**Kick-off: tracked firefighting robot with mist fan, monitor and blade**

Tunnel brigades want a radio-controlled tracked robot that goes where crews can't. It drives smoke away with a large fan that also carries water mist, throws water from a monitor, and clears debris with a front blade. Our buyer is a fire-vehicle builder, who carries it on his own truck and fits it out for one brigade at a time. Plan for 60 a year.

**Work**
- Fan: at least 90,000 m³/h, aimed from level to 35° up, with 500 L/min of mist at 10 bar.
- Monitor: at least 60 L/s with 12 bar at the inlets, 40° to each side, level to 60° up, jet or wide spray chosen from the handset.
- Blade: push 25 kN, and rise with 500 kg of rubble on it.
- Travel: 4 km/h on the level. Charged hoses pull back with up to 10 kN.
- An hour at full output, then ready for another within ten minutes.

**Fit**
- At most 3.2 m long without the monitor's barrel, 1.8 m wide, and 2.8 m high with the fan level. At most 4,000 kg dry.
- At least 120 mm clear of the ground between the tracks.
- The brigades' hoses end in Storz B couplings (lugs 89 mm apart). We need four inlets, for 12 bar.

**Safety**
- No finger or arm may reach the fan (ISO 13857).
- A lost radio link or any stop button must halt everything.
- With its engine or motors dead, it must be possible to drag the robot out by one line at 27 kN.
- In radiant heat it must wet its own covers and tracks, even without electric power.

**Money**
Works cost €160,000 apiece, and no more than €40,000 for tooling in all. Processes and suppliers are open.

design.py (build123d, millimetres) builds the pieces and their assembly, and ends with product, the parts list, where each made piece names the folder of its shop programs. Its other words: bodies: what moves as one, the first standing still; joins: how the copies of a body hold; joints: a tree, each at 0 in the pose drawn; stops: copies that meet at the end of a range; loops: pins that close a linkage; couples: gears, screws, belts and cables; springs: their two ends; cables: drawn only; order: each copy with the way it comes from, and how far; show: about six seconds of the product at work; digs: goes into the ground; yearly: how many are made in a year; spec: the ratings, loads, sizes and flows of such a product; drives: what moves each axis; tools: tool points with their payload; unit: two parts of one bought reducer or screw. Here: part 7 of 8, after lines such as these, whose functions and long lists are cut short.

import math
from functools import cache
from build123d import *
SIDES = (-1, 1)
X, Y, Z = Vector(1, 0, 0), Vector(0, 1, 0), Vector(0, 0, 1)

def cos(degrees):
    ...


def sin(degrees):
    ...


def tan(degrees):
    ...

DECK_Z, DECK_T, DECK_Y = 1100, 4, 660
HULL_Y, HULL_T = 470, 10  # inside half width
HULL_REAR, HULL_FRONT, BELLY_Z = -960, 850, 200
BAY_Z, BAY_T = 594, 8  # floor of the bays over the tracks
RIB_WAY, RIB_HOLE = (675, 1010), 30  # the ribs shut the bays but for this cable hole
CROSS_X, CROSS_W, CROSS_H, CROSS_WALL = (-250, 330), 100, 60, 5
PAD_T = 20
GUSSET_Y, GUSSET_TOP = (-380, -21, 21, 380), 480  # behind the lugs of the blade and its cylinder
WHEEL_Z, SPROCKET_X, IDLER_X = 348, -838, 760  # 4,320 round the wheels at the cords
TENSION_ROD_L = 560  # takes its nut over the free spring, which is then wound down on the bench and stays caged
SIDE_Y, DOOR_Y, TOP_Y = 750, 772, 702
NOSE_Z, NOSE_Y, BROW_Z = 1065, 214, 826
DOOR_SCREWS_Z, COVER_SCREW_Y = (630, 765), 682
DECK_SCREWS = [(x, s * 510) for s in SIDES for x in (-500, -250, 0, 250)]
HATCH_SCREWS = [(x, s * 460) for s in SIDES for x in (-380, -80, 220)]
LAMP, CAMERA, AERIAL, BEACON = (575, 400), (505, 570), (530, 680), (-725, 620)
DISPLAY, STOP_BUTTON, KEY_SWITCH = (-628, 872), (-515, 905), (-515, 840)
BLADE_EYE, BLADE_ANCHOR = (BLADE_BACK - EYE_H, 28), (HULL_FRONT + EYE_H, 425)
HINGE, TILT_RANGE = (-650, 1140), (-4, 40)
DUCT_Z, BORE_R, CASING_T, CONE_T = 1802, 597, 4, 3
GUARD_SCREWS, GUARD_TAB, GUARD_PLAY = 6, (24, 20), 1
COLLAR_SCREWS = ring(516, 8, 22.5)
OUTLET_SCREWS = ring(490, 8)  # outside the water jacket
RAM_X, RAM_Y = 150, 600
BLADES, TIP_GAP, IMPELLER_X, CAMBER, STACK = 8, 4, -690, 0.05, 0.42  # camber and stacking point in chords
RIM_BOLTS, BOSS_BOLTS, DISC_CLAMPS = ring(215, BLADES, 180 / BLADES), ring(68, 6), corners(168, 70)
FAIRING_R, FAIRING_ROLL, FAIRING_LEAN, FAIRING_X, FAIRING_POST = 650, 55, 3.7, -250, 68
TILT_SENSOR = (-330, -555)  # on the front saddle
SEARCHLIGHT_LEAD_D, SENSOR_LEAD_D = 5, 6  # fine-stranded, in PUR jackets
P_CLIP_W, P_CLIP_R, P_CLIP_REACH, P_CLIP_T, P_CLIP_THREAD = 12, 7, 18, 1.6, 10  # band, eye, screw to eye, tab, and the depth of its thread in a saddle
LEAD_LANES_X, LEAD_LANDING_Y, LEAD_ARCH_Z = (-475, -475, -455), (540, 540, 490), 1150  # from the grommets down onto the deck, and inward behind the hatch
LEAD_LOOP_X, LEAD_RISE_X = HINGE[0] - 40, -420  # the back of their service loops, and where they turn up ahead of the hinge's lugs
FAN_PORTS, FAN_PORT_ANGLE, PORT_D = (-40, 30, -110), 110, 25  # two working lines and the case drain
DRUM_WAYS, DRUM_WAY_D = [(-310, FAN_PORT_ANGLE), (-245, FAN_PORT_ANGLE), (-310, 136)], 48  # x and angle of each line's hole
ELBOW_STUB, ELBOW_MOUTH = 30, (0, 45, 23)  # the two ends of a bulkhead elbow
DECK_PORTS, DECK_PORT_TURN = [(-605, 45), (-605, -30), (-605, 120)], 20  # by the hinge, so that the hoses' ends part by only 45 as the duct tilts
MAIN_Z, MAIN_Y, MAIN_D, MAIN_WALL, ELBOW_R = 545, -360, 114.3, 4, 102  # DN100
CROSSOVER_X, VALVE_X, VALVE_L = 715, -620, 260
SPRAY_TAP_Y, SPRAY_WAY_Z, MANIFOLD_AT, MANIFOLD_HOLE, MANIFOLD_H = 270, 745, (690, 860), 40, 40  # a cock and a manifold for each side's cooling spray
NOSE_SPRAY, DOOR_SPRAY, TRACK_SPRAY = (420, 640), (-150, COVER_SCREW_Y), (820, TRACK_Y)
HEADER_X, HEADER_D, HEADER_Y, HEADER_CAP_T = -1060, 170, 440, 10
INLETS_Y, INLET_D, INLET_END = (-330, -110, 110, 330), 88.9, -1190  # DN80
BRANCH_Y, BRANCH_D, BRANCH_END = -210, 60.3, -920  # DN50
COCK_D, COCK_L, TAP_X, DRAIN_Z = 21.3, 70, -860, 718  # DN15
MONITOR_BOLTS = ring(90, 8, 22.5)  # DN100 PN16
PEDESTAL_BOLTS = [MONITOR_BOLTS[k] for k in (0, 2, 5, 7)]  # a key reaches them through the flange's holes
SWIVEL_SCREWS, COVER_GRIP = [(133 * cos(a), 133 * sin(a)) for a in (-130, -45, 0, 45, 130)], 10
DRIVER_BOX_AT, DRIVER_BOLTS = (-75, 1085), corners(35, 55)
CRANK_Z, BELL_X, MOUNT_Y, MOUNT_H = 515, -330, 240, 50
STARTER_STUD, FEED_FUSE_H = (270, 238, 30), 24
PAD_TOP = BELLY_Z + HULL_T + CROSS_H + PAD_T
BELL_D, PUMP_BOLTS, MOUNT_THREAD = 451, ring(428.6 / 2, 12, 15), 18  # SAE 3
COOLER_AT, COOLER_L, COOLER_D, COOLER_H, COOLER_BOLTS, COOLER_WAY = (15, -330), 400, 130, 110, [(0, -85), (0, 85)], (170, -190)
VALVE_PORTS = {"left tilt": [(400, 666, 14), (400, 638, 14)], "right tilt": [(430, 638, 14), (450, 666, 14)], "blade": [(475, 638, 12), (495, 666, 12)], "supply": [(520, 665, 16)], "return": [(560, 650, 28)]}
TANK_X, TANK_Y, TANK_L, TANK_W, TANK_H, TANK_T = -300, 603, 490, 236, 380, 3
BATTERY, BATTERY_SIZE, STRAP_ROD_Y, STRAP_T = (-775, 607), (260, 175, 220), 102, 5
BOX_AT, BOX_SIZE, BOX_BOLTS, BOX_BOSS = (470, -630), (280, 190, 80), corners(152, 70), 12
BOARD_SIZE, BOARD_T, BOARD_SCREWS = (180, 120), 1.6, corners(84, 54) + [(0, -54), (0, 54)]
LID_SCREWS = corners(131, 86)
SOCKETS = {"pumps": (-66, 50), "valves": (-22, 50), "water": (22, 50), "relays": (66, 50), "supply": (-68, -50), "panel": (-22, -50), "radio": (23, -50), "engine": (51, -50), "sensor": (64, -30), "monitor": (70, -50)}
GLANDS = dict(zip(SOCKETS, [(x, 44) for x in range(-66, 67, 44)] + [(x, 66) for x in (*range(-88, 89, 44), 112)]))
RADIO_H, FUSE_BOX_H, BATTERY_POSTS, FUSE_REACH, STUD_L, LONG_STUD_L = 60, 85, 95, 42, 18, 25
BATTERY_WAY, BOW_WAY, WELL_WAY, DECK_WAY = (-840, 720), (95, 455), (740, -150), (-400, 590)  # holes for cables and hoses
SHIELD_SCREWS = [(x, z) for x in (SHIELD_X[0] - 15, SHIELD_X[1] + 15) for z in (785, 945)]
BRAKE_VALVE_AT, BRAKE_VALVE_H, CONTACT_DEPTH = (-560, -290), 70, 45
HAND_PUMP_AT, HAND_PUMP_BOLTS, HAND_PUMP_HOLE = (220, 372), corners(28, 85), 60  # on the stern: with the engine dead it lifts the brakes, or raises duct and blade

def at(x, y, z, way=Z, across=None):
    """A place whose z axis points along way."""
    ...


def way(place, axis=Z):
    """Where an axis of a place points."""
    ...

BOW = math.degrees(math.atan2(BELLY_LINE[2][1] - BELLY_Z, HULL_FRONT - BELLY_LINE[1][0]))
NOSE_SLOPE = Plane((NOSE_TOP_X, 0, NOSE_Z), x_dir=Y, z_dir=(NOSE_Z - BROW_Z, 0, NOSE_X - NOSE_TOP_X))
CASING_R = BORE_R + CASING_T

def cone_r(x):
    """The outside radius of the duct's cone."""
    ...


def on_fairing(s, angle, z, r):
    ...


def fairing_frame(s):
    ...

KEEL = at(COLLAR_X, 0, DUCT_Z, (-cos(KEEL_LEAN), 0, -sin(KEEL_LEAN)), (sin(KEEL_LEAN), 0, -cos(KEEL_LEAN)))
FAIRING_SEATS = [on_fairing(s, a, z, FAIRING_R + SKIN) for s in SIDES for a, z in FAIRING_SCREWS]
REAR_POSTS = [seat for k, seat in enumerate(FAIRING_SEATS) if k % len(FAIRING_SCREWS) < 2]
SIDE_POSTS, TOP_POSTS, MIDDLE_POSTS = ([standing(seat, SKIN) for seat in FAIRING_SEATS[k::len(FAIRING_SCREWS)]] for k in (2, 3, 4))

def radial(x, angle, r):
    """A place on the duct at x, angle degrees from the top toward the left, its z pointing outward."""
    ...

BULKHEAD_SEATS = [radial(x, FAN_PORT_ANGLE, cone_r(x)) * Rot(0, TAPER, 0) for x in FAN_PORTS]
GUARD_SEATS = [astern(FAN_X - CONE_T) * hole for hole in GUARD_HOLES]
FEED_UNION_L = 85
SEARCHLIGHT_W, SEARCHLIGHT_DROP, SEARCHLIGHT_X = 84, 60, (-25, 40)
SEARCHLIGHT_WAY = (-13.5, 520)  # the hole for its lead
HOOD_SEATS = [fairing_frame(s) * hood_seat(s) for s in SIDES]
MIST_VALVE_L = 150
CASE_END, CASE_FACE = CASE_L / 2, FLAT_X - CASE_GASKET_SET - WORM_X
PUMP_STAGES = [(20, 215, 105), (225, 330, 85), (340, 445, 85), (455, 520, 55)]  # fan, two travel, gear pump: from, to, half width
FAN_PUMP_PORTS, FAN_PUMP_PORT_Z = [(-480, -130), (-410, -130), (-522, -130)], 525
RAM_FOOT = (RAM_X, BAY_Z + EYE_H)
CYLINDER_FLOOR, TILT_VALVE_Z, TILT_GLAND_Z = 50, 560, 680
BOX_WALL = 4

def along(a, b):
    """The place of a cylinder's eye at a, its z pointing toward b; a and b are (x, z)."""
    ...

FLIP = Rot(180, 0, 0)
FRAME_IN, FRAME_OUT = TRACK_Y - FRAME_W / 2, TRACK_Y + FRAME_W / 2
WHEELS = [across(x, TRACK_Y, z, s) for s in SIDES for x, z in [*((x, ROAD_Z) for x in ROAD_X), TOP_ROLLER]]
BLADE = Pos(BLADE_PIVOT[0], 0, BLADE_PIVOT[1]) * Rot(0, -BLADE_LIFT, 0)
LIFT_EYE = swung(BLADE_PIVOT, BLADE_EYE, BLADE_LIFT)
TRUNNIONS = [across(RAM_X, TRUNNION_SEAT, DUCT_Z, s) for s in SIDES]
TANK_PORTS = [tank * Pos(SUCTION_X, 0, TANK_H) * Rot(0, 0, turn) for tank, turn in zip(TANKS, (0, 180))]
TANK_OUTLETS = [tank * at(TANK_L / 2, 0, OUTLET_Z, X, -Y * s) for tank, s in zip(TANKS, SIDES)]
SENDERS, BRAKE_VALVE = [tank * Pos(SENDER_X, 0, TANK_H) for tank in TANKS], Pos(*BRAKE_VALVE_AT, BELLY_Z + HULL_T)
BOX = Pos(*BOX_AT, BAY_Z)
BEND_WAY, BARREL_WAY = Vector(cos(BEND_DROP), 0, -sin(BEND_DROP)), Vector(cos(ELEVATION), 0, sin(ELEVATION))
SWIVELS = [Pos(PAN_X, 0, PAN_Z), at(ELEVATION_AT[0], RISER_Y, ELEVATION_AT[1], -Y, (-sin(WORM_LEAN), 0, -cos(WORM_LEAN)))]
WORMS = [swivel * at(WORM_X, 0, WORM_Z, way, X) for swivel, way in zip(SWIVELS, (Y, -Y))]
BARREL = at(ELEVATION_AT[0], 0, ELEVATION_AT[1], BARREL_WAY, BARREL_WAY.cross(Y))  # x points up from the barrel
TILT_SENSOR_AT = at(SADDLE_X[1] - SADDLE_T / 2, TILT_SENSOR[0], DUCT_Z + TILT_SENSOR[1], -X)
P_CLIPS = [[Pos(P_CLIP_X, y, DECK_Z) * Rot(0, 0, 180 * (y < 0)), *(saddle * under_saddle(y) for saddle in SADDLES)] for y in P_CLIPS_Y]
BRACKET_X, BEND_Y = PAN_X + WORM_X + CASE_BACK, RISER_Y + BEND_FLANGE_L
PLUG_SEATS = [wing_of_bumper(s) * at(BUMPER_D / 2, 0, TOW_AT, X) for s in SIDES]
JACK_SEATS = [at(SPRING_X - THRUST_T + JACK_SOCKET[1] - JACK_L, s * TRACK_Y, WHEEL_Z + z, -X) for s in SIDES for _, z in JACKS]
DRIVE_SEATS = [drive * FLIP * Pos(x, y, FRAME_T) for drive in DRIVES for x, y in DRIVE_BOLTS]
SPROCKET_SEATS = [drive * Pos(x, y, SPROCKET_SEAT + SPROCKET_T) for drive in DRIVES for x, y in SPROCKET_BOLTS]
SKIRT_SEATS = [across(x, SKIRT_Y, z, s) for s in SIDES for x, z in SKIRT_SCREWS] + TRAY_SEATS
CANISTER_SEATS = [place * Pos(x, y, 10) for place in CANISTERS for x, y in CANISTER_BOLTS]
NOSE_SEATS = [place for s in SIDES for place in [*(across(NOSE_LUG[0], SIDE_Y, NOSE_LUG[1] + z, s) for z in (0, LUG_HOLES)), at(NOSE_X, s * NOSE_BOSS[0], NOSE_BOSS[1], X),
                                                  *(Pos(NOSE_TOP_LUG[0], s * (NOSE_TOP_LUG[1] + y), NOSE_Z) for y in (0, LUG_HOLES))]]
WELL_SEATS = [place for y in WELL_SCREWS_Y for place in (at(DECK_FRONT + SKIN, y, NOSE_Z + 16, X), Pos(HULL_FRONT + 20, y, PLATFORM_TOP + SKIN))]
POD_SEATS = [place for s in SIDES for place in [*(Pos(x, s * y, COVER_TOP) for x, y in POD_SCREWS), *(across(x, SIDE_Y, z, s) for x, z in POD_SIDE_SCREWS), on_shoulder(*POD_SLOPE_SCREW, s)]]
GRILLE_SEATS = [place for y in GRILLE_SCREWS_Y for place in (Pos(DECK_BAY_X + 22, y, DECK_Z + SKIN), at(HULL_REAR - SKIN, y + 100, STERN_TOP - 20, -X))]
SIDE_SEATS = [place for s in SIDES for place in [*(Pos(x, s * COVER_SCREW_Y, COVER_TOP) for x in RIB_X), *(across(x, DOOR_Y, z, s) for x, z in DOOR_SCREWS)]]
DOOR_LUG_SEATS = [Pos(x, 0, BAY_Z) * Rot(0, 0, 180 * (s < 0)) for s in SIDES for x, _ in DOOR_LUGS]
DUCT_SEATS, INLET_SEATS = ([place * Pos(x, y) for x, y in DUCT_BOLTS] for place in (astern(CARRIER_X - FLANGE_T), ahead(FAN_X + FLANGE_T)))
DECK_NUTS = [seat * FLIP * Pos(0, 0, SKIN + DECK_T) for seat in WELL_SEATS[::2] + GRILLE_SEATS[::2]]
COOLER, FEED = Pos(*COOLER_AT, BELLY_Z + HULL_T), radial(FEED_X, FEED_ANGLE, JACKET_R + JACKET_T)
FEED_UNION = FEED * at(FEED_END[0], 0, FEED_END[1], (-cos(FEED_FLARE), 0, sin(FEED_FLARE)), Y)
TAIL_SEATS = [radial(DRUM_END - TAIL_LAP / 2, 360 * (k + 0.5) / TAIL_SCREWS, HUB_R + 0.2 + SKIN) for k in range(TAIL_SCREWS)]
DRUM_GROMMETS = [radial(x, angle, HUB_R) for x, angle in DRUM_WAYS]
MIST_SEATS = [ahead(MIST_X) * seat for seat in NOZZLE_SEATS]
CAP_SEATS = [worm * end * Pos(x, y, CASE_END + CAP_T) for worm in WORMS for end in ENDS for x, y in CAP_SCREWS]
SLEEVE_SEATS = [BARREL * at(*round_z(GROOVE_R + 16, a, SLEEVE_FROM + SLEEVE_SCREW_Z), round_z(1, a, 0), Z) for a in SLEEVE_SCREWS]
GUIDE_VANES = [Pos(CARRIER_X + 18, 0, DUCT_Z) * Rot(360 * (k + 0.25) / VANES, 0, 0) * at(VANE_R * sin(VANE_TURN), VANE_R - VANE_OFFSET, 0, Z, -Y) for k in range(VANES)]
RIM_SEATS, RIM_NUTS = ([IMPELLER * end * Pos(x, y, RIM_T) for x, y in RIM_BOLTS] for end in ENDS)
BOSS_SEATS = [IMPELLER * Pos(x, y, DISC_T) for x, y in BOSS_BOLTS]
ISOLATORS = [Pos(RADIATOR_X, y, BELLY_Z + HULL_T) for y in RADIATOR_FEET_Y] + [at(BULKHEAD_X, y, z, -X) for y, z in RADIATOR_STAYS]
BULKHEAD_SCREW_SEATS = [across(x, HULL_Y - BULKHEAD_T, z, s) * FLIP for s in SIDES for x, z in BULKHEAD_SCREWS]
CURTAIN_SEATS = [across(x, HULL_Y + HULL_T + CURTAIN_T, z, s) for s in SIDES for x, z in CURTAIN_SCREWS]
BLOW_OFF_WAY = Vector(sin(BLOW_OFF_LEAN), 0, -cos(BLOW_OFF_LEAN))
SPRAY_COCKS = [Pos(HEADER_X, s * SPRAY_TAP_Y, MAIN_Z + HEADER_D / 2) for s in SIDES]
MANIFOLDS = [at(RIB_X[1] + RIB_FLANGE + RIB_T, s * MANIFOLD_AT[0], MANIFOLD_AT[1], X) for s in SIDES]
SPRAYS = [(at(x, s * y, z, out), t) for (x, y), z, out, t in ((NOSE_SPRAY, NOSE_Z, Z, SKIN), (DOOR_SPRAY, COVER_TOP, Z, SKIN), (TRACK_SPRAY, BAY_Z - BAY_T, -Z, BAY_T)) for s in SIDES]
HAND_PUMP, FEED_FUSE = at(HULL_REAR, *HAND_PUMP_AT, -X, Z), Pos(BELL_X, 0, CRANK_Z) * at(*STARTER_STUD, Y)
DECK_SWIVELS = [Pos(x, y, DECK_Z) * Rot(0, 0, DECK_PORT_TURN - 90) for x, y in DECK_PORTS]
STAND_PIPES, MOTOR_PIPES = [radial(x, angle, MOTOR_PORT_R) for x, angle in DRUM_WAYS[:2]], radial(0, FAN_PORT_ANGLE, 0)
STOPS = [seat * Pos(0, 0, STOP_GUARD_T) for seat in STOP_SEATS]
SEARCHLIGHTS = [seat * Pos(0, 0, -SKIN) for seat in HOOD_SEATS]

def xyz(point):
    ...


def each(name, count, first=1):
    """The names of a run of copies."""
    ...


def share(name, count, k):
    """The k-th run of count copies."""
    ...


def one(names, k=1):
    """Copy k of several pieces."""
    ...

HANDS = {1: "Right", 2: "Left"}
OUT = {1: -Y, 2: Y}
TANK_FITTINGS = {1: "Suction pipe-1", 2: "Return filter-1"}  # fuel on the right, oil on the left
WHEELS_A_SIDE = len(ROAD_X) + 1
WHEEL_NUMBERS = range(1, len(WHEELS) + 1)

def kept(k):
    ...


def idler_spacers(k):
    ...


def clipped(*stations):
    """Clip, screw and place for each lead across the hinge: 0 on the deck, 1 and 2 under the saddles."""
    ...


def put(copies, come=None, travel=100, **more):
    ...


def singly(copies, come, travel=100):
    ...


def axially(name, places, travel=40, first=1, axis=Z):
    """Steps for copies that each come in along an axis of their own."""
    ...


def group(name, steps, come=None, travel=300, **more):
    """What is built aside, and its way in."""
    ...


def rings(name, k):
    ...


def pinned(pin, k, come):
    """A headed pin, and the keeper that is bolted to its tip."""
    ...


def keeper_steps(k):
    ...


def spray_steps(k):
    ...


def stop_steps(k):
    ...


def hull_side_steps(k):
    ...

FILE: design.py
def wheel_steps(k):
    out, top = way(WHEELS[k - 1]), k % WHEELS_A_SIDE == 0
    steps = [put(f"Road wheel-{k}"), put(rings("Wheel", 2 * k - 1), out, 40), put(f"Wheel sleeve-{k}", -out, 130), put(rings("Wheel", 2 * k), -out, 40),
             put(f"Wheel seal-{2 * k - 1}", out, 15), put(f"Wheel seal-{2 * k}", -out, 15), put(f"Wheel spacer-{k}", -out, 20)]
    return [*group(f"wheel {k}", steps, path=[[-680, 0, 0], xyz(out * 250)] if top else [[0, 0, -170]]),
            put(f"Road axle-{k}", out, 190), put(f"Axle washer-{k}", -out, 100), put(f"Axle bolt-{k}", -out, 100)]


def jack_steps(k):
    return group(f"jack {k}", [put(f"Jack bolt-{k}"), put(f"Jack nut-{k}", X, 90)], -X, 80)


def running_gear_steps(k):
    hand, out, spacers = HANDS[k], OUT[k], idler_spacers(k)
    idler = [put(f"Idler-{k}"), put(rings("Idler", 2 * k - 1), out, 60), put(f"Idler sleeve-{k}", -out, 110), put(rings("Idler", 2 * k), -out, 60),
             put(f"Idler seal-{2 * k - 1}", out, 40), put(f"Idler seal-{2 * k}", -out, 40), put(spacers[0], out, 40), put(spacers[1], -out, 40)]
    yoke = [put(f"Yoke back-{k}"), put(share("Yoke arm", 2, k), X), *group(f"{hand} idler", idler, X), put(f"Idler axle-{k}", out, 190), *keeper_steps(2 * k - 1), *keeper_steps(2 * k),
            put(f"Tension rod-{k}", -X, 30), put(f"Recoil spring-{k}", -X, TENSION_ROD_L), *singly(one("Spring plate, Tension nut, Lock nut", k), -X, 130)]
    return [*group(f"{hand} yoke", yoke, X, 840), put(one("Travel motor, Travel hub", k), out, 400), put(f"Sprocket-{k}", out, 140)]


def skirt_steps(k):
    hand = HANDS[k]
    return [put(f"Track-{k}", in_place="wound"), *group(f"{hand} skirt", [put(f"{hand} skirt-1"), put(f"{hand} skirt tray-1", -OUT[k])], OUT[k], 100)]


PIPE_STEPS = [put("Header-1"), put("Header cap-1", -Y), put("Header cap-2", Y), put(each("Inlet stub", len(INLETS_Y)), -X), put(each("Hose coupling", len(INLETS_Y)), -X),
              *singly(one("Branch stub, Mist valve, Main tail"), X), put(each("Header foot", 2), X), put(one("Cock, Relief valve"), -Z, 20),
              put("Relief elbow-1", Y, 20), put("Down pipe-1", BLOW_OFF_WAY, 20), put(["Cock-2", *each("Cock", 2, 4)], Z, 20),
              *singly(one("Main valve, Pipe coupling, Main pipe") + ["Pipe coupling-2"] + one("Main stub, Pipe elbow"), X), *singly(["Crossover-1", "Pipe elbow-2"], Y),
              *singly(["Bow pipe-1", "Pipe elbow-3"], X), *singly(one("Pedestal, Pedestal foot"), Z), put("Cock-3", -Y, 20), put("Pedestal flange-1", Z)]


def tank_steps(k):
    steps = [put(f"Tank base-{k}"), put(f"Tank baffle-{k}", Z), put(f"Tank hood-{k}", Z, 400), put(f"Tank side-{2 * k - 1}", -Y), put(f"Tank side-{2 * k}", Y),
             put(one("Filler, Level sender", k) + [TANK_FITTINGS[k]], Z, 420), put(one("Tank outlet, Hand hole", k), X)]
    return [*group(f"{HANDS[k]} tank", steps, OUT[k], 350), put(f"Battery-{k}", path=[[0, 0, 40], xyz(OUT[k] * 300)])]


CONTROL_STEPS = [put("Control box-1"), put(each("Gland", len(GLANDS)), Y, 30), put("Controller board-1", Z), put(each("Board screw", len(BOARD_SCREWS)), Z, 20), put("Control lid-1", Z),
                 put(each("Lid screw", len(LID_SCREWS)), Z, 20)]


def nose_steps(k):
    hand, out, fittings = HANDS[k], OUT[k], [k, 2 + k] + [5] * (k == 2)
    steps = [put(f"{hand} nose-1"), put(f"{hand} cheek-1", out), put(f"Nose wall-{k}", -out), put(share("Louvre", 5, k), NOSE_SLOPE.z_dir, 30), put(share("Louvre", 5, k + 2), out, 30),
             put(one("Lamp, Lamp lens", k), Z, 30), put([f"Aerial-{k}"] + ["Camera-1"] * (k == 2), Z, 30), put([f"Stud nut-{n}" for n in fittings], -Z, 25), *spray_steps(k)]
    return [*group(f"{hand} nose", steps, Z, 550), *group(f"{hand} pod", [put(f"{hand} pod-1"), put(f"Pod wall-{k}", -out), *stop_steps(k)], -X, 350)]


BLADE_UP, BLADE_ON = way(BLADE), way(BLADE, X)
BLADE_STEPS = [put("Blade back-1"), put(each("Blade rib", 3), BLADE_ON), put("Blade top-1", BLADE_UP), put("Blade sole-1", -BLADE_UP), *singly(one("Right mouldboard, Left mouldboard"), BLADE_ON), put("Blade end-1", -Y), put("Blade end-2", Y),
               put(each("Blade arm", 2), -BLADE_ON), put(each("Eye lug", 2, 7), -BLADE_ON), put("Bush-1", -Y, 40), put("Bush-2", Y, 40)]

CARRIER_STEPS = [put("Motor drum-1"), put("Motor plate-1", -X), *axially("Vane", GUIDE_VANES), put("Right carrier casing-1", -Y), put("Left carrier casing-1", Y), put("Tapped flange-1", -X),
                 put(each("Saddle", 2), -Z), put("Hinge lug-1", -Y), put("Hinge lug-2", Y)]
MIST_STEPS = [put("Mist back-1"), put("Mist ring-1", X), put("Mist jacket-1", X, 200), put("Mist flange-1", X), put("Feed pipe-1", way(FEED)), put("Feed union-1", way(FEED_UNION), 30)]
CONE_STEPS = [put("Duct cone-1"), *axially("Trunnion", TRUNNIONS), put("Trunnion ring-1", -X, 500), *group("mist ring", MIST_STEPS, X), put("Throat-1", -X, 800),
              *axially("Bulkhead elbow", BULKHEAD_SEATS), put("Keel post-1", way(KEEL, X))]
IMPELLER_STEPS = [put("Impeller boss-1"), put("Impeller disc-1", -X),
                  *(step for k in range(1, BLADES + 1) for step in group(f"fan blade {k}", [put(f"Fan blade-{k}"), put(f"Pitch dowel-{k}", X, 20)], -X, 100)), put("Impeller disc-2", -X),
                  *axially("Impeller washer", RIM_SEATS + BOSS_SEATS + RIM_NUTS, 10), put(each("Rim bolt", BLADES) + each("Boss bolt", len(BOSS_BOLTS)), -X, 120), put(each("Rim nut", BLADES), X, 25)]
FAN_DRIVE_STEPS = [put(one("Fan bearing, Fan shaft")), put(one("Fan motor, Fan motor shaft"), X), put(each("Motor screw", 4), X, 40)]
FAN_CASING_STEPS = [put("Fan casing-1"), put("Fan casing-2", Y), put("Duct flange-1", -X), put("Duct flange-2", X)]
COLLAR_STEPS = [put("Collar lip-1"), put("Collar band-1", -Z), put("Collar band-2", Z), put("Keel-1", -X)]


def fairing_steps(k):
    hand, out = HANDS[k], way(fairing_frame(SIDES[k - 1]), X)
    return group(f"{hand} fairing", [put(f"{hand} fairing-1"), put(f"Wing-{k}", OUT[k]), put(f"{hand} hood-1", out),
                                      put(one("Searchlight, Searchlight lens", k), way(HOOD_SEATS[k - 1], X), 110), put(f"Hood screw-{k}", way(HOOD_SEATS[k - 1]), 20)], out, 300)


def clip_steps(*stations):
    return [put(copy, way(seat), 20) for clip, screw, seat in clipped(*stations) for copy in (clip, screw)]


DUCT_STEPS = [*CARRIER_STEPS, *group("cone", CONE_STEPS, X), *axially("Fairing post", REAR_POSTS),
              *(step for name, posts in (("Side post", SIDE_POSTS), ("Middle post", MIDDLE_POSTS), ("Top post", TOP_POSTS)) for step in axially(name, [place for place, _, _ in posts])),
              *axially("Drum grommet", DRUM_GROMMETS, 15), *group("fan drive", FAN_DRIVE_STEPS, X, 1450), put(each("Motor screw", 4, 5), -X, 40),
              put(one("Long stand pipe, Short stand pipe"), path=[xyz(way(MOTOR_PIPES) * 192), [-800, 0, 0]]), put(one("Outer motor pipe, Inner motor pipe"), way(MOTOR_PIPES, Y), 50),
              put("Tail cone-1", X, 1100), *axially("Tail screw", TAIL_SEATS, 20), *axially("Mist nozzle", MIST_SEATS, 20), put("Inclinometer-1", -X, 30), put("Sensor nut-1", X, 25), *clip_steps(1, 2),
              *group("impeller", IMPELLER_STEPS, -X), *singly(one("Hub washer, Hub bolt"), -X, 45), *group("fan casing", FAN_CASING_STEPS, -X), *axially("Duct bolt", DUCT_SEATS, 25),
              *group("inlet", [put("Inlet ring-1"), *singly(["Tapped flange-2", "Inlet bell-1"], -X, 200)], -X, 100), *axially("Inlet bolt", INLET_SEATS, 25),
              *group("guard", [put("Inlet guard-1"), put(each("Guard tab", GUARD_SCREWS), X, 30)], -X, 100), *axially("Guard screw", GUARD_SEATS, 15),
              *group("collar", COLLAR_STEPS, X, 1200), put(each("Collar screw", len(COLLAR_SCREWS)), X, 20), put("Outlet grille-1", X), put(each("Outlet screw", len(OUTLET_SCREWS)), X, 20), put("Keel screw-1", way(KEEL, X), 20)]


def hinge_steps(k):
    """The bearing is pressed onto its pin and into its block; the pin goes into its lug, and the cylinder hangs on its trunnion."""
    out = OUT[k]
    return [*group(f"{HANDS[k]} block", [put(f"Hinge pin-{k}"), put(rings("Hinge", k), out, 40), put(f"Hinge block-{k}", out, 40)], out, 40), *keeper_steps(10 + k),
            put(one("Tilt barrel, Tilt rod, Rod sleeve", k), out, 100), *keeper_steps(12 + k)]


def tilt_foot_steps(k):
    return [put(f"Eye pin-{k}", OUT[k], 200), *(put(copy, path=[xyz(OUT[k] * -25), [-90, 0, 0], xyz(OUT[k] * 300)]) for copy in kept(4 + k))]


def spigot_steps(k):
    """Cover, bearings and wheel go over the spigot's free end."""
    up = way(SWIVELS[k - 1])
    return [*group(f"cover {k}", [put(f"Swivel cover-{k}"), put(f"Cover seal-{k}", up, 15), put(rings("Swivel", 2 * k), -up, 45)], -up, 140), put(f"Wheel key-{k}", way(SWIVELS[k - 1], X), 10), put(f"Worm wheel-{k}", -up, 120),
            put(rings("Swivel", 2 * k - 1), -up, 60), put(f"Circlip-{k}", in_place="opened"), put(f"Swivel seal-{k}", -up, 20)]


def worm_steps(k):
    on = way(WORMS[k - 1])
    steps = [put(f"Worm case-{k}"), put(f"Worm-{k}", on, 300), put(rings("Worm", 2 * k - 1), on, 60), put(rings("Worm", 2 * k), -on, 60), put(f"Worm cap-{k}", on, 50), put(f"Worm seal-{k}", on, 50),
             put(one("Gearmotor, Gearmotor shaft", k), -on, 50), *axially("Cap screw", CAP_SEATS[4 * k - 4:4 * k], 20, 4 * k - 3), put(f"Handwheel-{k}", on, 40), put(f"Handwheel screw-{k}", on, 20)]
    return [put(f"Case gasket-{k}", way(WORMS[k - 1], -X), 30), *group(f"worm drive {k}", steps, way(WORMS[k - 1], -X), 60)]


def housing_steps(k):
    """The housing is bolted on from inside its chamber."""
    up = way(SWIVELS[k - 1])
    steps = [put(f"Swivel housing-{k}"), put(f"Housing seal-{k}", -up, 15), put(f"Grease nipple-{k}", way(SWIVELS[k - 1], X), 10)]
    return [*group(f"housing {k}", steps, up, 20), put(share("Housing bolt", 4, k), up, 120)]


OUTLET_STEPS = [put("Spigot-2"), put("Outlet bend-1", -Y), put("Ferrule-1", BARREL_WAY), *spigot_steps(2)]
NOZZLE_STEPS = [put("Nozzle-1"), *singly(one("Nozzle pipe, Spider, Nozzle tip, Baffle, Baffle screw"), BARREL_WAY), put("Nozzle gasket-1", -BARREL_WAY, 50), put("Pattern sleeve-1", BARREL_WAY, 620)]
TURRET_STEPS = [put("Spigot-1"), put("Riser-1", Z), *singly(one("Bend ring, Return bend"), Y), put("Return bend-2", BEND_WAY), put("Bend flange-1", -Y), *spigot_steps(1), *housing_steps(2)]
# The last screw goes in from the side under the barrel, which is then swung aside for the driver
ELEVATION_SCREW_STEPS = [put(share("Swivel screw", 5, 2)[:-1], -Y, 40), put("Swivel screw-10", path=[[0, -40, 0], xyz(way(SWIVELS[1], (*SWIVEL_SCREWS[-1], 0)) * 2)])]
MONITOR_STEPS = [*singly(one("Flange gasket, Monitor base"), Z), put(each("Monitor bolt", len(MONITOR_BOLTS)), Z), *housing_steps(1),
                 *group("turret", TURRET_STEPS, Z, 120), put(share("Swivel screw", 5, 1), Z, 45), *worm_steps(1),
                 *group("driver", [put("Driver bracket-1"), put("Monitor driver-1", X), put(each("Driver screw", 4), -X, 20)], -X, 60), put(each("Pan case screw", 4), -X, 80),
                 *group("outlet", OUTLET_STEPS, path=[[0, -93, 0], [400, 0, 0]]), *ELEVATION_SCREW_STEPS, *worm_steps(2), put(each("Elevation case screw", 4), way(WORMS[1], -X), 75),
                 *group("nozzle", NOZZLE_STEPS, BARREL_WAY, 50), put(one("Pattern actuator, Pattern rod"), way(BARREL, X), 30), put(each("Actuator screw", 2), way(BARREL, X), 60),
                 *group("foam tube", [put("Air sleeve-1"), put("Foam tube-1", BARREL_WAY)], BARREL_WAY, 60), *axially("Sleeve screw", SLEEVE_SEATS, 15)]

ORDER = [
    # The hull is welded and painted
    put("Belly-1"), put("Hull side-1", -Y), put("Hull side-2", Y), put(each("Cross tube", 2), Y, 1100), put(each("Engine pad", 4) + each("Bow gusset", len(GUSSET_Y)), Z), put(each("Nose post", 2) + each("Eye lug", 2, 5), X),
    put(each("Blade lug", 4), (sin(BOW), 0, -cos(BOW))), put("Bumper middle-1", X), *hull_side_steps(1), *hull_side_steps(2), put("Platform-1", Z),
    put("Bulkhead sill-1", Z, 850), put(each("Tow eye", 2), -X), *axially("Bumper plug", PLUG_SEATS), *spray_steps(5), *spray_steps(6),
    # Running gear
    *(step for k in range(1, len(JACK_SEATS) + 1) for step in jack_steps(k)), *(step for k in WHEEL_NUMBERS for step in wheel_steps(k)), *running_gear_steps(1), *running_gear_steps(2),
    *axially("Drive bolt", DRIVE_SEATS, 250), *axially("Sprocket bolt", SPROCKET_SEATS, 55), *skirt_steps(1), *skirt_steps(2), *axially("Skirt screw", SKIRT_SEATS, 25),
    # Pipes, power and electrics
    put(each("Engine mount", 4), Z, 900), put(each("Mount bolt", 8), Z, 900),
    put("Water cooler-1", Z, 900), put(each("Cooler bolt", 2), Z, 25), put("Bow grommet-3", Z, 20), put(each("Rib grommet", 4), X, 20), put("Battery grommet-1", Y, 20), put("Battery grommet-2", -Y, 20),
    put("Brake valve-1", Z, 900), put(each("Brake valve screw", 2), Z, 20), put("Heat shield-1", path=[[0, -100, 0], [0, 0, 400]]), put(each("Shield screw", len(SHIELD_SCREWS)), -Y, 200),
    *group("water pipes", PIPE_STEPS, Z, 700), put(each("Header bolt", 4), -X, 30), put(each("Pedestal bolt", len(PEDESTAL_BOLTS)), Z, 30),
    put("Hand pump-1", -X, 350), put(each("Hand pump bolt", len(HAND_PUMP_BOLTS)), -X, 30), put(each("Spray manifold", 2), X, 50), put(each("Manifold screw", 4), X, 20),
    put("Cable curtain-1", -Y), put("Hose curtain-1", Y), *axially("Curtain screw", CURTAIN_SEATS, 20),
    put("Air cleaner-1", path=[[0, 100, 0], [0, 0, 350]]), put("Silencer-1", path=[[0, -100, 0], [0, 0, 350]]), *axially("Canister bolt", CANISTER_SEATS[:3], 20),
    put("Canister bolt-4", path=[[0, -20, 0], [0, 0, 120], [0, -200, 0]]), put("Lagging-1", in_place="wound"),
    put("Bulkhead-1", Z, 550), *axially("Bulkhead screw", BULKHEAD_SCREW_SEATS, 20), put(each("Bulkhead grommet", 3) + ["Core seal-1"], -X, 20), *axially("Isolator", ISOLATORS), put(each("Isolator nut", 2), X, 25),
    put("Radiator-1", path=[[-5, 0, 0], [0, 0, 950]]), put(each("Radiator bolt", 2), path=[[0, 0, 60], [-120, 0, 0], [0, 0, 900]]), put(each("Radiator bolt", 2, 3), -X, 200),
    *group("engine", [put("Engine-1"), put("Feed fuse-1", Y, 30), put("Pump stack-1", -X), put(each("Pump bolt", len(PUMP_BOLTS)), -X, 40)], path=[[-70, 0, 0], [0, 0, 900]]),
    *singly(each("Engine bolt", 3), Z, 85), put("Engine bolt-4", path=[[0, 0, 85], [0, 120, 0], [0, 0, 700]]),
    *tank_steps(1), *tank_steps(2), *(put(copy, path=[[0, 0, 100], xyz(OUT[k] * 300)]) for k in HANDS for copy in share("Tank screw", 4, k)),
    put(each("Strap rod", 4), Z, 20), put(each("Battery strap", 2), Z, 30), put(each("Strap nut", 4), Z, 25), put(each("Battery fuse", 2), Z, 25),
    put(each("Door lug", len(DOOR_LUG_SEATS)), Z, 30), put(each("Lug screw", 2 * len(DOOR_LUG_SEATS)), Z, 20),
    put("Valve block-1", Y, 250), put(each("Valve screw", 4), Z, 25), *group("control box", CONTROL_STEPS, -Y, 250), put(one("Radio, Fuse box"), Z, 100), *singly(each("Unit screw", 8), Z, 20),
    # Blade
    *group("blade", BLADE_STEPS, BLADE_ON, 400), *pinned("Blade pin-1", 9, Y), *pinned("Blade pin-2", 10, -Y),
    put(one("Lift barrel, Lift rod"), path=[[0, 0, -60]]), *pinned("Eye pin-3", 7, Y), *pinned("Eye pin-4", 8, Y),
    # Deck and duct
    *group("deck", [put("Deck-1"), *axially("Deck nut", DECK_NUTS, 15), put(each("Deck swivel", len(DECK_PORTS)), Z, 40),
                    put(["Beacon base-1", "Blue dome-1"], Z, 30), put(["Beacon base-2", "Red dome-1"], Z, 30), put(each("Stud nut", 2, 6), -Z, 25)], Z, 100),
    *group("prop", [put("Duct prop-1"), put("Prop bolt-1", -Y, 90), put("Prop nut-1", Y, 30)], Z),
    put(each("Deck screw", len(DECK_SCREWS)), Z, 25), put("Deck hatch-1", Z), put(each("Hatch screw", len(HATCH_SCREWS)), Z, 30),
    *nose_steps(1), *nose_steps(2), *axially("Nose screw", NOSE_SEATS, 20), *axially("Pod screw", POD_SEATS, 20),
    put("Nose well-1", Z, 450), *axially("Well screw", WELL_SEATS, 15), put("Rear grille-1", path=[[-75, 0, 0], [0, 0, 60], [-325, 0, 0]]), *axially("Grille screw", GRILLE_SEATS, 15),
    put(each("Deck grommet", 2) + ["Well grommet-1"], Z, 20), put(each("Bow grommet", 2), X, 20), put(each("Grille grommet", 2), -X, 20),
    *group("duct", DUCT_STEPS + hinge_steps(1) + hinge_steps(2), Z, 600), *singly(each("Block screw", 4), Z, 105), *tilt_foot_steps(1), *tilt_foot_steps(2), *clip_steps(0),
    *fairing_steps(1), *fairing_steps(2), *axially("Fairing screw", FAIRING_SEATS, 20),
    # Monitor and side covers
    *MONITOR_STEPS,
    *(step for k, hand in HANDS.items() for step in group(f"{hand} shoulder", [put(f"{hand} shoulder-1"), *spray_steps(2 + k)], OUT[k], 100)),
    *group("right door", [put("Right door-1"), put("Door bead-1", -Y)], -Y, 100),
    *group("left door", [put("Left door-1"), put("Door bead-2", Y), put(one("Display, Key switch"), Y, 30), *singly(one("Switch nut, Contact block", 4), -Y, 25), *stop_steps(3)], Y, 100),
    *axially("Side screw", SIDE_SEATS, 20),
]


# ---------------------------------------------------------------- Cables and hoses
def cable(d, *route, finish="black rubber", ease=6):
    """A cable along straight legs, bent to ease x d where the legs allow. A body's name holds for the corners after it; the first is the hull."""
    body, points = "hull", []
    for item in route:
        if isinstance(item, str):
            body = item
        else:
            points.append((body, Vector(item)))
    legs = [b - a for (_, a), (_, b) in zip(points, points[1:])]
    turns = [0, *(tan(a.get_angle(b) / 2) for a, b in zip(legs, legs[1:])), 0]
    through = [(*points[0], legs[0])]
    for k, (body, corner) in enumerate(points[1:-1], 1):
        lead = turns[k] * min(ease * d, *((legs[j].length - 1) / (turns[j] + turns[j + 1]) for j in (k - 1, k)))
        through += [(body, corner - legs[k - 1].normalized() * lead, legs[k - 1]), (body, corner + legs[k].normalized() * lead, legs[k])]
    return {"d": d, "finish": finish, "through": [[body, xyz(point), xyz(leg.normalized())] for body, point, leg in [*through, (*points[-1], legs[-1])]]}


def spot(place, *point):
    return Vector(Plane(place).from_local_coords(point))

def from_board(use, y):
    """From a socket, through its gland, to y inside the hull."""
    (u, v), (x, z) = SOCKETS[use], GLANDS[use]
    slant = [spot(BOX, x, 55, z)] * (u != x)
    return [spot(BOX, u, v, BOX_WALL + BOX_BOSS + BOARD_T), spot(BOX, u, v, z), *slant, (BOX_AT[0] + x, y, BAY_Z + z)]


def into_top(x, y, z, top):
    """Through the hull's side at height z, and down onto a unit in its bay."""
    return [(x, math.copysign(HULL_Y - 40, y), z), (x, y, z), (x, y, BAY_Z + top)]


def lane(x, z):
    """Across the hull from right to left, ahead of the bulkhead and under the nose well."""
    return [(x, -250, z), (x, 280, z)]


def up_to(x, y, z, drop=50):
    """Up into the hollow stud of a fitting on a cover at height z."""
    return [(x, y, z - STUD_L - drop), (x, y, z - STUD_L)]


def post_of(s, pole):
    """From a battery's post, or from the fuse on it, down beside the battery and into the hull, well under the exhaust."""
    x, y, (way_x, way_z) = BATTERY[0] + pole * BATTERY_POSTS - FUSE_REACH * (pole == 1), s * BATTERY[1], BATTERY_WAY
    top, lane = BAY_Z + BATTERY_SIZE[2] + 18, way_x + pole * 10
    return [(x, y, top), (x, y, top + 45), (lane, s * (HULL_Y + 36), top + 45), (lane, s * (HULL_Y + 36), way_z + 2), (lane, s * (HULL_Y - 60), way_z + 2)]


def along_bay(s, x, rise):
    """From the fuse box at x to the hole in a bay's front rib."""
    start = into_top(x, 640, 738 + rise, FUSE_BOX_H)[::-1]
    over = [*start[1:], (x, 300, 620 + rise), (x, -250, 620 + rise), (x + 50, -400, 740 + rise), (x + 50, -620, 740 + rise)] if s < 0 else [(x + 30, 640, 820)]
    return [Vector(start[0]) + X * 30 * (s > 0), *over, (340, s * (RIB_WAY[0] - 6), RIB_WAY[1] + rise)]


def beacon_lead(s):
    return cable(5, *along_bay(s, 708, -4), (-640, s * (RIB_WAY[0] - 6), RIB_WAY[1] - 4), *up_to(BEACON[0], s * BEACON[1], DECK_Z, 76))


def hinge_lead(k, d, below, beyond):
    """Up through the deck to its clip, in a free loop round the back of the hinge's axis, and forward through the clips under both saddles."""
    deck, saddle, _ = (spot(seat, 0, P_CLIP_REACH, P_CLIP_R) for seat in P_CLIPS[k])
    (x, y, _), lane_x = below[-1], LEAD_LANES_X[k]
    lead = cable(d, *below, (x, y, LEAD_ARCH_Z), (lane_x, math.copysign(LEAD_LANDING_Y[k], y), deck.Z), (lane_x, deck.Y, deck.Z), deck)
    lead["through"].append(["duct", xyz((LEAD_LOOP_X, deck.Y, (deck.Z + saddle.Z) / 2)), xyz(Z)])
    lead["through"] += cable(d, "duct", (HINGE[0], saddle.Y, saddle.Z), (LEAD_RISE_X, saddle.Y, saddle.Z), *beyond)["through"]
    return lead


def searchlight_lead(s):
    """Along the bay, across the hinge, round its lug and up the casing, and on under the fairing."""
    x, y, (angle, z), lamp = DECK_WAY[0] - 20, s * (DECK_WAY[1] + 24), SEARCHLIGHT_WAY, SEARCHLIGHTS[s > 0]
    return hinge_lead(s > 0, SEARCHLIGHT_LEAD_D, [*along_bay(s, 718, 4), (-340, s * (RIB_WAY[0] - 6), RIB_WAY[1] + 4), (x, y, 1030)],
                      [(LEAD_RISE_X, s * 445, 1290), (-570, s * 445, 1375), *(radial(-570, s * a, CASING_R + 12).position for a in (120, 103, 86)), radial(-280, s * 86, CASING_R + 12).position,
                       on_fairing(s, angle, z, FAIRING_R - 45).position, on_fairing(s, angle, z, FAIRING_R + 60).position, spot(lamp, SEARCHLIGHT_X[0], 0, -SEARCHLIGHT_DROP)])


def to_valve(use, k, y):
    """From y inside the hull, through the curtain to a port of the valve block."""
    x, z, _ = VALVE_PORTS[use][k]
    return [(x, y, z), (x, VALVE_FACE, z)]


def spray_hoses(k):
    """From the header's cock to a side's manifold, and from there to its three nozzles."""
    s, manifold = SIDES[k], MANIFOLDS[k]
    nose, door, track = ([spot(place, 0, 0, -LONG_STUD_L - drop) for drop in (40, 0)] for place, _ in SPRAYS[k::2])
    return [cable(13, spot(SPRAY_COCKS[k], 0, 0, COCK_L), (HEADER_X, s * SPRAY_TAP_Y, SPRAY_WAY_Z), (-520, s * SPRAY_TAP_Y, SPRAY_WAY_Z), (-335, s * 400, SPRAY_WAY_Z), (-335, s * 400, 992), (-335, s * 700, 992),
                  (0, s * 700, 992), spot(manifold, 0, -9, -130), spot(manifold, 0, -9, 0)),
            cable(8, spot(manifold, 0, 25, MANIFOLD_H), spot(manifold, 0, 25, 110), *nose),
            cable(8, spot(manifold, 0, 11, 0), spot(manifold, 0, 11, -100), (30, s * COVER_SCREW_Y, door[0].Z), *door),
            cable(8, spot(manifold, 0, -25, MANIFOLD_H), spot(manifold, 0, -25, 380), (TRACK_SPRAY[0], s * MANIFOLD_AT[0], 760), *track)]


def tilt_hose(s, e):
    """From the valve on a tilt cylinder down its barrel and into the hull."""
    y = s * RAM_Y + e * 11
    return [f"{HANDS[1 + (s > 0)].lower()} tilt barrel", (RAM_X - 53, y, RAM_FOOT[1] + TILT_VALVE_Z), (RAM_X - 53, y, 790 - s * e * 12), "hull"]


def fan_hoses(k, d):
    """A line of the fan: one hose from the pump up to its swivel in the deck, and one in a single wide bow from there to the duct."""
    pump, swivel, seat = Vector(*FAN_PUMP_PORTS[k], FAN_PUMP_PORT_Z), DECK_SWIVELS[k], BULKHEAD_SEATS[k]
    stub, start, end = spot(swivel, 0, 0, -ELBOW_STUB), spot(swivel, *ELBOW_MOUTH), spot(seat, *ELBOW_MOUTH)
    bow = cable(d, start, "duct", start + way(swivel, Y) * (440 + FAN_PORTS[k]) + Z * 26, end + way(seat, Y) * 330, end, ease=40)
    del bow["through"][1]  # only its very end stays with the hull
    return [cable(d, pump, pump + Z * 170, stub - Z * 170, stub, ease=25), bow]


def drain_hose(k, d, dip, end):
    """From a bulkhead back along the duct at the radius dip, and through the drum to the motor."""
    x, angle = DRUM_WAYS[k]
    return cable(d, "duct", spot(BULKHEAD_SEATS[k], 0, 0, -ELBOW_STUB), spot(BULKHEAD_SEATS[k], 0, 0, dip - cone_r(FAN_PORTS[k])), radial(x, angle, dip).position, radial(x, angle, end).position)


MIST_OUT, FEED_IN = Vector(BRANCH_END + MIST_VALVE_L, BRANCH_Y, MAIN_Z), spot(FEED_UNION, 0, 0, FEED_UNION_L)
FEED_WAY, COOLER_Z = way(FEED_UNION), BELLY_Z + HULL_T + COOLER_H
COOLER_END, COOLER_Y = COOLER_AT[0] + COOLER_L / 2, COOLER_AT[1]
DRIVER, LIFT_BARREL = at(BRACKET_X, *DRIVER_BOX_AT, X), along(BLADE_ANCHOR, LIFT_EYE) * Rot(0, 0, 180)
GEARMOTORS = [worm * FLIP * Pos(0, 0, CASE_END) for worm in WORMS]
VALVE_FACE, CONTACT_Y, BRAKE_TOP = -BOX_AT[1] - 55, DOOR_Y - 32, BELLY_Z + HULL_T + BRAKE_VALVE_H

# Supply rails
#   24 V battery: two 12 V 80 Ah in series, 55 A alternator; a 300 A fuse on each plus post; starter 250 A by 35 mm2; on to the fuse box by twin 16 mm2, behind an 80 A fuse
#     on the starter's stud. One contact of the key switch closes the box's isolating relay, by a lead of its own. A strap earths the hull to the engine.
#   24 V engine: two relays in the fuse box feed the starter's solenoid (30 A, 4 mm2) and the engine controller (20 A, 2 x 4 mm2).
#   24 V controller: 15 A from the fuse box to J1 (rated 23 A) by 2 x 2.5 mm2. The board's 5 V logic has a 1 A fuse to itself. Each lead that leaves the box has its own
#     self-resetting fuse: display, key switch and oil level sender (J6), stop chain (J6), receiver (J7), video transmitter and camera (J7), engine (J8),
#     fuel level sender and inclinometer (J9), monitor driver (J10, by way of the fuse box). The leads to camera and inclinometer carry no CAN.
#   24 V coils, 11 A, through relays K1 and K2 in series. Each relay's coil is fed through one contact of each of the three stop buttons (J6) and one stop contact of the
#     receiver (J7), so a button, the handset's stop or a lost link drops both without the processor. The processor drops them too, as does its watchdog; it reads both chains and both relays.
#     High-side switches, each with a 2 A fuse and read-back, feed travel and fan pump controls and brake valve 0.8 A (J2), tilt, blade and unloading valves 1.2 A (J3), water valves (J4),
#     and the fuse box's relays for lamps and searchlights (6 A), beacons (1 A), starter and monitor (J5). The engine controller's relay hangs on this rail itself (J5).
#     Without current the engine stops, the pumps centre, the brake valve drains the spring brakes, the holding valves lock the cylinders and the water valves shut.
#   24 V monitor: 20 A from its relay to the driver by 2 x 4 mm2 with CAN; each gearmotor (10 A peak) and its encoder share one cable, and the
#     elevation's goes on to the nozzle's actuator (2 A).
# Plugs, hose ends, the clips on fixed runs, fire sleeves, and the spiral guards on lines that pass a bare edge are left out
CABLES = [
    # Batteries and supply
    cable(12, *post_of(-1, 1), *post_of(1, -1)[::-1], ease=3.2),
    cable(12, *post_of(-1, -1), (-850, -330, 775), (-740, -200, 775), (-280, -180, 790), (-280, 0, 800), (-280, 0, CRANK_Z + BELL_D / 2), ease=3.2),
    cable(8, (CROSS_X[0], MOUNT_Y + 35, PAD_TOP + MOUNT_H + 8), (CROSS_X[0], 340, PAD_TOP + MOUNT_H + 8), (CROSS_X[0], 340, PAD_TOP - PAD_T)),
    cable(6, (KEY_SWITCH[0] + 15, CONTACT_Y, KEY_SWITCH[1]), (-470, CONTACT_Y, KEY_SWITCH[1]), (-420, 752, 800), (-30, 752, 800), (170, RIB_WAY[0] + 6, RIB_WAY[1]), (320, RIB_WAY[0] + 6, RIB_WAY[1]), (760, 660, 780), (760, 660, BAY_Z + FUSE_BOX_H)),
    cable(12, *post_of(1, 1), (-560, 280, 722), (-180, 280, 722), (-180, 178, 722), (-180, 178, CRANK_Z + 130), ease=3.2),
    cable(6, *into_top(758, 565, 715, FUSE_BOX_H)[:0:-1], (758, 400, 715), (690, 312, 735), (100, 312, 735), (20, 178, CRANK_Z + 105), (BELL_X + 240, 178, CRANK_Z + 105)),
    cable(9, *into_top(733, 610, 728, FUSE_BOX_H)[::-1], *lane(695, 660)[::-1], (695, -358, 690), (330, -358, 715), (260, -290, 715), (260, -165, 715)),
    cable(16, spot(FEED_FUSE, 40, 0, FEED_FUSE_H), (-20, 330, CRANK_Z + 30), (280, 330, CRANK_Z + 30), (470, 335, 740), (770, 335, 740), *into_top(770, 590, 740, FUSE_BOX_H)[1:]),
    cable(9, *from_board("supply", -380), (470, -380, 695), (655, -380, 695), *lane(655, 660), *into_top(690, 570, 715, FUSE_BOX_H), ease=4),
    cable(7, *from_board("relays", -385), (668, -385, 662), *lane(668, 645), *into_top(710, 570, 708, FUSE_BOX_H), ease=4),
    cable(7, *from_board("monitor", -405), (682, -405, 670), *lane(682, 645), *into_top(730, 570, 708, FUSE_BOX_H), ease=3.2),
    # Controls
    cable(7, *from_board("pumps", -290), (-447, -290, 644), (-447, -80, 644)),
    cable(6, (-607, -80, 624), (-607, -130, 624), (-585, -130, 400), (-585, -330, 400), (-585, -330, BRAKE_TOP)),
    cable(7, *from_board("valves", -368), (545, -368, 642), (635, -368, 672), *lane(635, 645), (658, 430, 710), (658, -BOX_AT[1], 710), (658, -BOX_AT[1], 650), (BOX_AT[0] + 115, -BOX_AT[1], 650), ease=4),
    cable(7, *from_board("water", -435), (470, -400, 616), (-450, -400, 625), (-480, MAIN_Y, 705), (VALVE_X + 55, MAIN_Y, 705)),
    cable(7, (VALVE_X - 55, MAIN_Y, 705), (-740, MAIN_Y, 705), (-750, BRANCH_Y, 655), (BRANCH_END + MIST_VALVE_L / 2 + 38.5, BRANCH_Y, 655)),
    cable(7, *from_board("engine", -310), (220, -310, 672), (220, -165, 672)),
    cable(7, *from_board("panel", -410), (410, -370, 690), (300, -340, 690), (200, -340, 660), (-300, -330, 660), (-520, -260, 700), (-700, -100, 700), (-740, 250, 700), (-833, 380, 706),
          (-833, 494, 706), (DISPLAY[0], 494, 706), (DISPLAY[0], 560, 858), (DISPLAY[0], DOOR_Y - 18, 858), ease=3.2),
    # The stop chain runs on from the door to both buttons at the stern
    cable(6, (DISPLAY[0] - 25, DOOR_Y - 18, 890), (DISPLAY[0] - 25, 680, 890), (-880, 680, 900), spot(STOPS[1], 80, 0, -35), spot(STOPS[1], 15, 0, -35)),
    cable(6, *(point for s in SIDES for point in [spot(STOPS[s > 0], -15 * s, 0, -35), spot(STOPS[s > 0], -100 * s, 0, -35), (-930, s * 500, 706), (-847, s * 500, 706), (-847, s * 380, 706), (-890, s * 250, 715)][::-s]), ease=3.2),
    *(cable(5, (DISPLAY[0] + 47.8, DOOR_Y - 12, z + rise), (x - 50, DOOR_Y - 13, z), (x - 15, DOOR_Y - 15, z)) for (x, z), rise in ((STOP_BUTTON, -5), (KEY_SWITCH, 5))),
    cable(5, (DISPLAY[0] + 20, DOOR_Y - 18, 880), (DISPLAY[0] + 20, MANIFOLD_AT[0], 865), (-560, MANIFOLD_AT[0], 865), (-560, TANK_Y, 930), (-560, TANK_Y, BAY_Z + TANK_H + 21), spot(SENDERS[1], -20, 0, 21), ease=3.2),
    cable(6, *from_board("sensor", -450), (520, -440, 780), (-300, -440, 780), (-330, -440, 1035), (-440, -500, 1035), spot(SENDERS[0], 0, 70, 21), spot(SENDERS[0], 0, 20, 21)),
    hinge_lead(2, SENSOR_LEAD_D, [spot(SENDERS[0], 20, 0, 21), spot(SENDERS[0], 42, 0, 21), (-428, -580, 1020)], [(LEAD_RISE_X, TILT_SENSOR[0], DUCT_Z + TILT_SENSOR[1]), spot(TILT_SENSOR_AT, 0, 0, -LONG_STUD_L)]),
    # Radio, camera and lights
    cable(7, *from_board("radio", -408), (530, -408, 695), (690, -408, 705), *into_top(690, -570, 710, RADIO_H)[1:], ease=4),
    cable(6, *up_to(AERIAL[0], -AERIAL[1], NOSE_Z)[::-1], (730, -650, 800), (730, -650, BAY_Z + RADIO_H)),
    cable(6, *up_to(*AERIAL, NOSE_Z, 70)[::-1], (745, 560, 918), (745, 400, 918), *lane(648, 630)[::-1], *into_top(720, -570, 725, RADIO_H)),
    cable(7, *up_to(*CAMERA, NOSE_Z, 90)[::-1], (725, 540, 936), (725, 400, 936), *lane(635, 620)[::-1], (700, -340, 640), *into_top(740, -570, 715, RADIO_H)),
    cable(6, *up_to(*LAMP, NOSE_Z, 90)[::-1], (570, 362, 755), (688, 362, 755), *into_top(688, 640, 738, FUSE_BOX_H), ease=3.2),
    cable(6, *up_to(LAMP[0], -LAMP[1], NOSE_Z, 90)[::-1], (570, -390, 710), (710, -390, 710), *lane(710, 650), *into_top(698, 640, 738, FUSE_BOX_H), ease=3.2),
    *(lead(s) for lead in (beacon_lead, searchlight_lead) for s in SIDES),
    # Monitor
    cable(16, *into_top(745, 590, 740, FUSE_BOX_H)[::-1], (740, 300, 620), (*WELL_WAY, 620), (*WELL_WAY, 790), (940, -195, 800), spot(DRIVER, -130, -62, 78), spot(DRIVER, -50, -62, 78), ease=3.5),
    cable(8, spot(DRIVER, -24, 94, 28), spot(DRIVER, -24, 128, 28), spot(GEARMOTORS[0], 0, 315, 64), spot(GEARMOTORS[0], 0, 186, 64)),
    cable(10, spot(DRIVER, -28, -36, 76), spot(DRIVER, -28, -36, 95), (1030, -140, 1046), (1140, -135, 1062), "turret", (1240, 30, 1120), (1330, 130, 1190), spot(GEARMOTORS[1], -90, 130, 64), spot(GEARMOTORS[1], -31, 130, 64), ease=12),
    cable(6, "turret", spot(GEARMOTORS[1], 0, 186, 64), spot(GEARMOTORS[1], 0, 260, 64), (1470, 430, 1290), "barrel", spot(BARREL, 134, -120, 237), spot(BARREL, 134, -52, 237), ease=8),
    # Water: DN32 braided hose to the mist ring; 30 L/min through the engine's cooler and out under the belly
    cable(42, MIST_OUT, (-385, BRANCH_Y, MAIN_Z), (-385, BRANCH_Y, 996), (-385, -DECK_WAY[1], 996), (-385, -DECK_WAY[1], 1470), "duct", (120, -495, 1270), FEED_IN + FEED_WAY * 70, FEED_IN, finish="stainless steel", ease=3.3),
    cable(14, (TAP_X, MAIN_Y, MAIN_Z + MAIN_D / 2 + COCK_L), (TAP_X, MAIN_Y, 770), (-915, -445, 770), (-915, -452, 620), (-760, -452, 470), (-120, -420, 455), (-120, COOLER_Y, 455), (-120, COOLER_Y, COOLER_Z + COOLER_D / 2)),
    cable(13, (COOLER_WAY[0], COOLER_Y + COOLER_D / 2, COOLER_Z), (*COOLER_WAY, COOLER_Z), (*COOLER_WAY, BELLY_Z - 3)),
    # Cooling spray: 36 L/min over noses, doors and tracks. It is tapped ahead of the valves, and so runs without current
    *spray_hoses(0), *spray_hoses(1),
    # Oil: closed loops to the fan and the tracks; the gear pump serves the cylinders. The fan's DN19 spiral hoses bear a bend of 240 radius, and get 330 or more
    *fan_hoses(0, 32), *fan_hoses(1, 32),
    # The three motors drain their cases into the pumps' case; the 48 L/min of charge oil leave it by DN25, through the cooler and the return filter
    *fan_hoses(2, 14), drain_hose(2, 14, 470, 71),
    *(cable(12, (SPROCKET_X, s * (FRAME_IN - 165), WHEEL_Z + 30), (SPROCKET_X, s * 270, WHEEL_Z + 30), (-740, s * 200, 460), (-740, s * 85, 460)) for s in SIDES),
    cable(35, (-440, 0, CRANK_Z - 105), (-440, 0, 298), (-440, 412, 298), (200, 412, 310), (545, 412, 385), (545, 290, 385), ease=3.1),
    cable(35, (520, 290, 960), (520, 405, 960), (-140, 405, 1006), spot(TANK_PORTS[1], -20, 45, 32), ease=3.1),
    # The brake valve takes charge pressure to both brakes, or drains them into the pumps' case
    cable(10, (-817, -55, 500), (-817, -130, 500), (-660, -310, 460), (-660, -310, 245), (-600, -310, 245)),
    cable(10, (-520, -260, 245), (-480, -260, 245), (-480, -50, 300), (-480, -50, CRANK_Z - 105)),
    *(cable(10, (-560 + s * 20, -230, 245), (-560 + s * 20, -150 + s * 20, 245), (SPROCKET_X, s * 150, 245), (SPROCKET_X, s * 290, WHEEL_Z - 30), (SPROCKET_X, s * (FRAME_IN - 165), WHEEL_Z - 30)) for s in SIDES),
    *(cable(20, (x + e * 22, s * 40, CRANK_Z - 85), (x + e * 22, s * 40, 330), (SPROCKET_X - e * 25, s * (150 + e * 30), 330 + e * 14), (SPROCKET_X - e * 25, s * (FRAME_IN - 165), WHEEL_Z))
      for s, x in ((-1, -607), (1, -722)) for e in SIDES),
    # The hand pump draws from the pumps' inlet, and feeds the gear pump's outlet or the brake valve's shuttle
    *(cable(10, spot(HAND_PUMP, 0, y, 0), spot(HAND_PUMP, 0, y, -55), (HULL_REAR + 55, HAND_PUMP_AT[0] + y, z), (HULL_REAR + 55, 25, z), (BELL_X - PUMP_STAGES[-1][1], 25, z)) for y, z in ((16, 535), (0, 490))),
    cable(10, spot(HAND_PUMP, 0, -16, 0), spot(HAND_PUMP, 0, -16, -55), (HULL_REAR + 55, 0, 300), (-720, -270, 262), (-600, -270, 262)),
    # Charge and gear pump draw 74 L/min from the tank's foot by DN38, at 1.1 m/s; the valve block returns by DN19
    cable(50, spot(TANK_OUTLETS[1], 50, 0, 38), spot(TANK_OUTLETS[1], 260, 0, 38), (-560, 340, 605), (-817, 270, 530), (-817, 55, 530), ease=3.2),
    cable(16, (-817, 55, 490), (-817, 200, 490), (-600, 445, 440), (300, 445, 440), (520, 385, 450), *to_valve("supply", 0, 380), ease=5),
    cable(28, *to_valve("return", 0, 405)[::-1], (400, 405, 825), (-180, 405, 825), (-180, 405, 1006), spot(TANK_PORTS[1], 20, 45, 32), ease=3.1),
    *(cable(14, *tilt_hose(1, e), (97, 400 + e * 14, 790 - e * 12), (97, 400 + e * 14, 652 - e * 14), *to_valve("left tilt", e > 0, 400 + e * 14), ease=5) for e in SIDES),
    *(cable(14, *tilt_hose(-1, e), (97 + e * 12, -440, 760 + e * 12), (120 + e * 14, -445, 300 + e * 10), (430 + e * 12, -400, 300 + e * 10), (430 + e * 12, 380, 300 + e * 10), *to_valve("right tilt", e > 0, 380)) for e in SIDES),
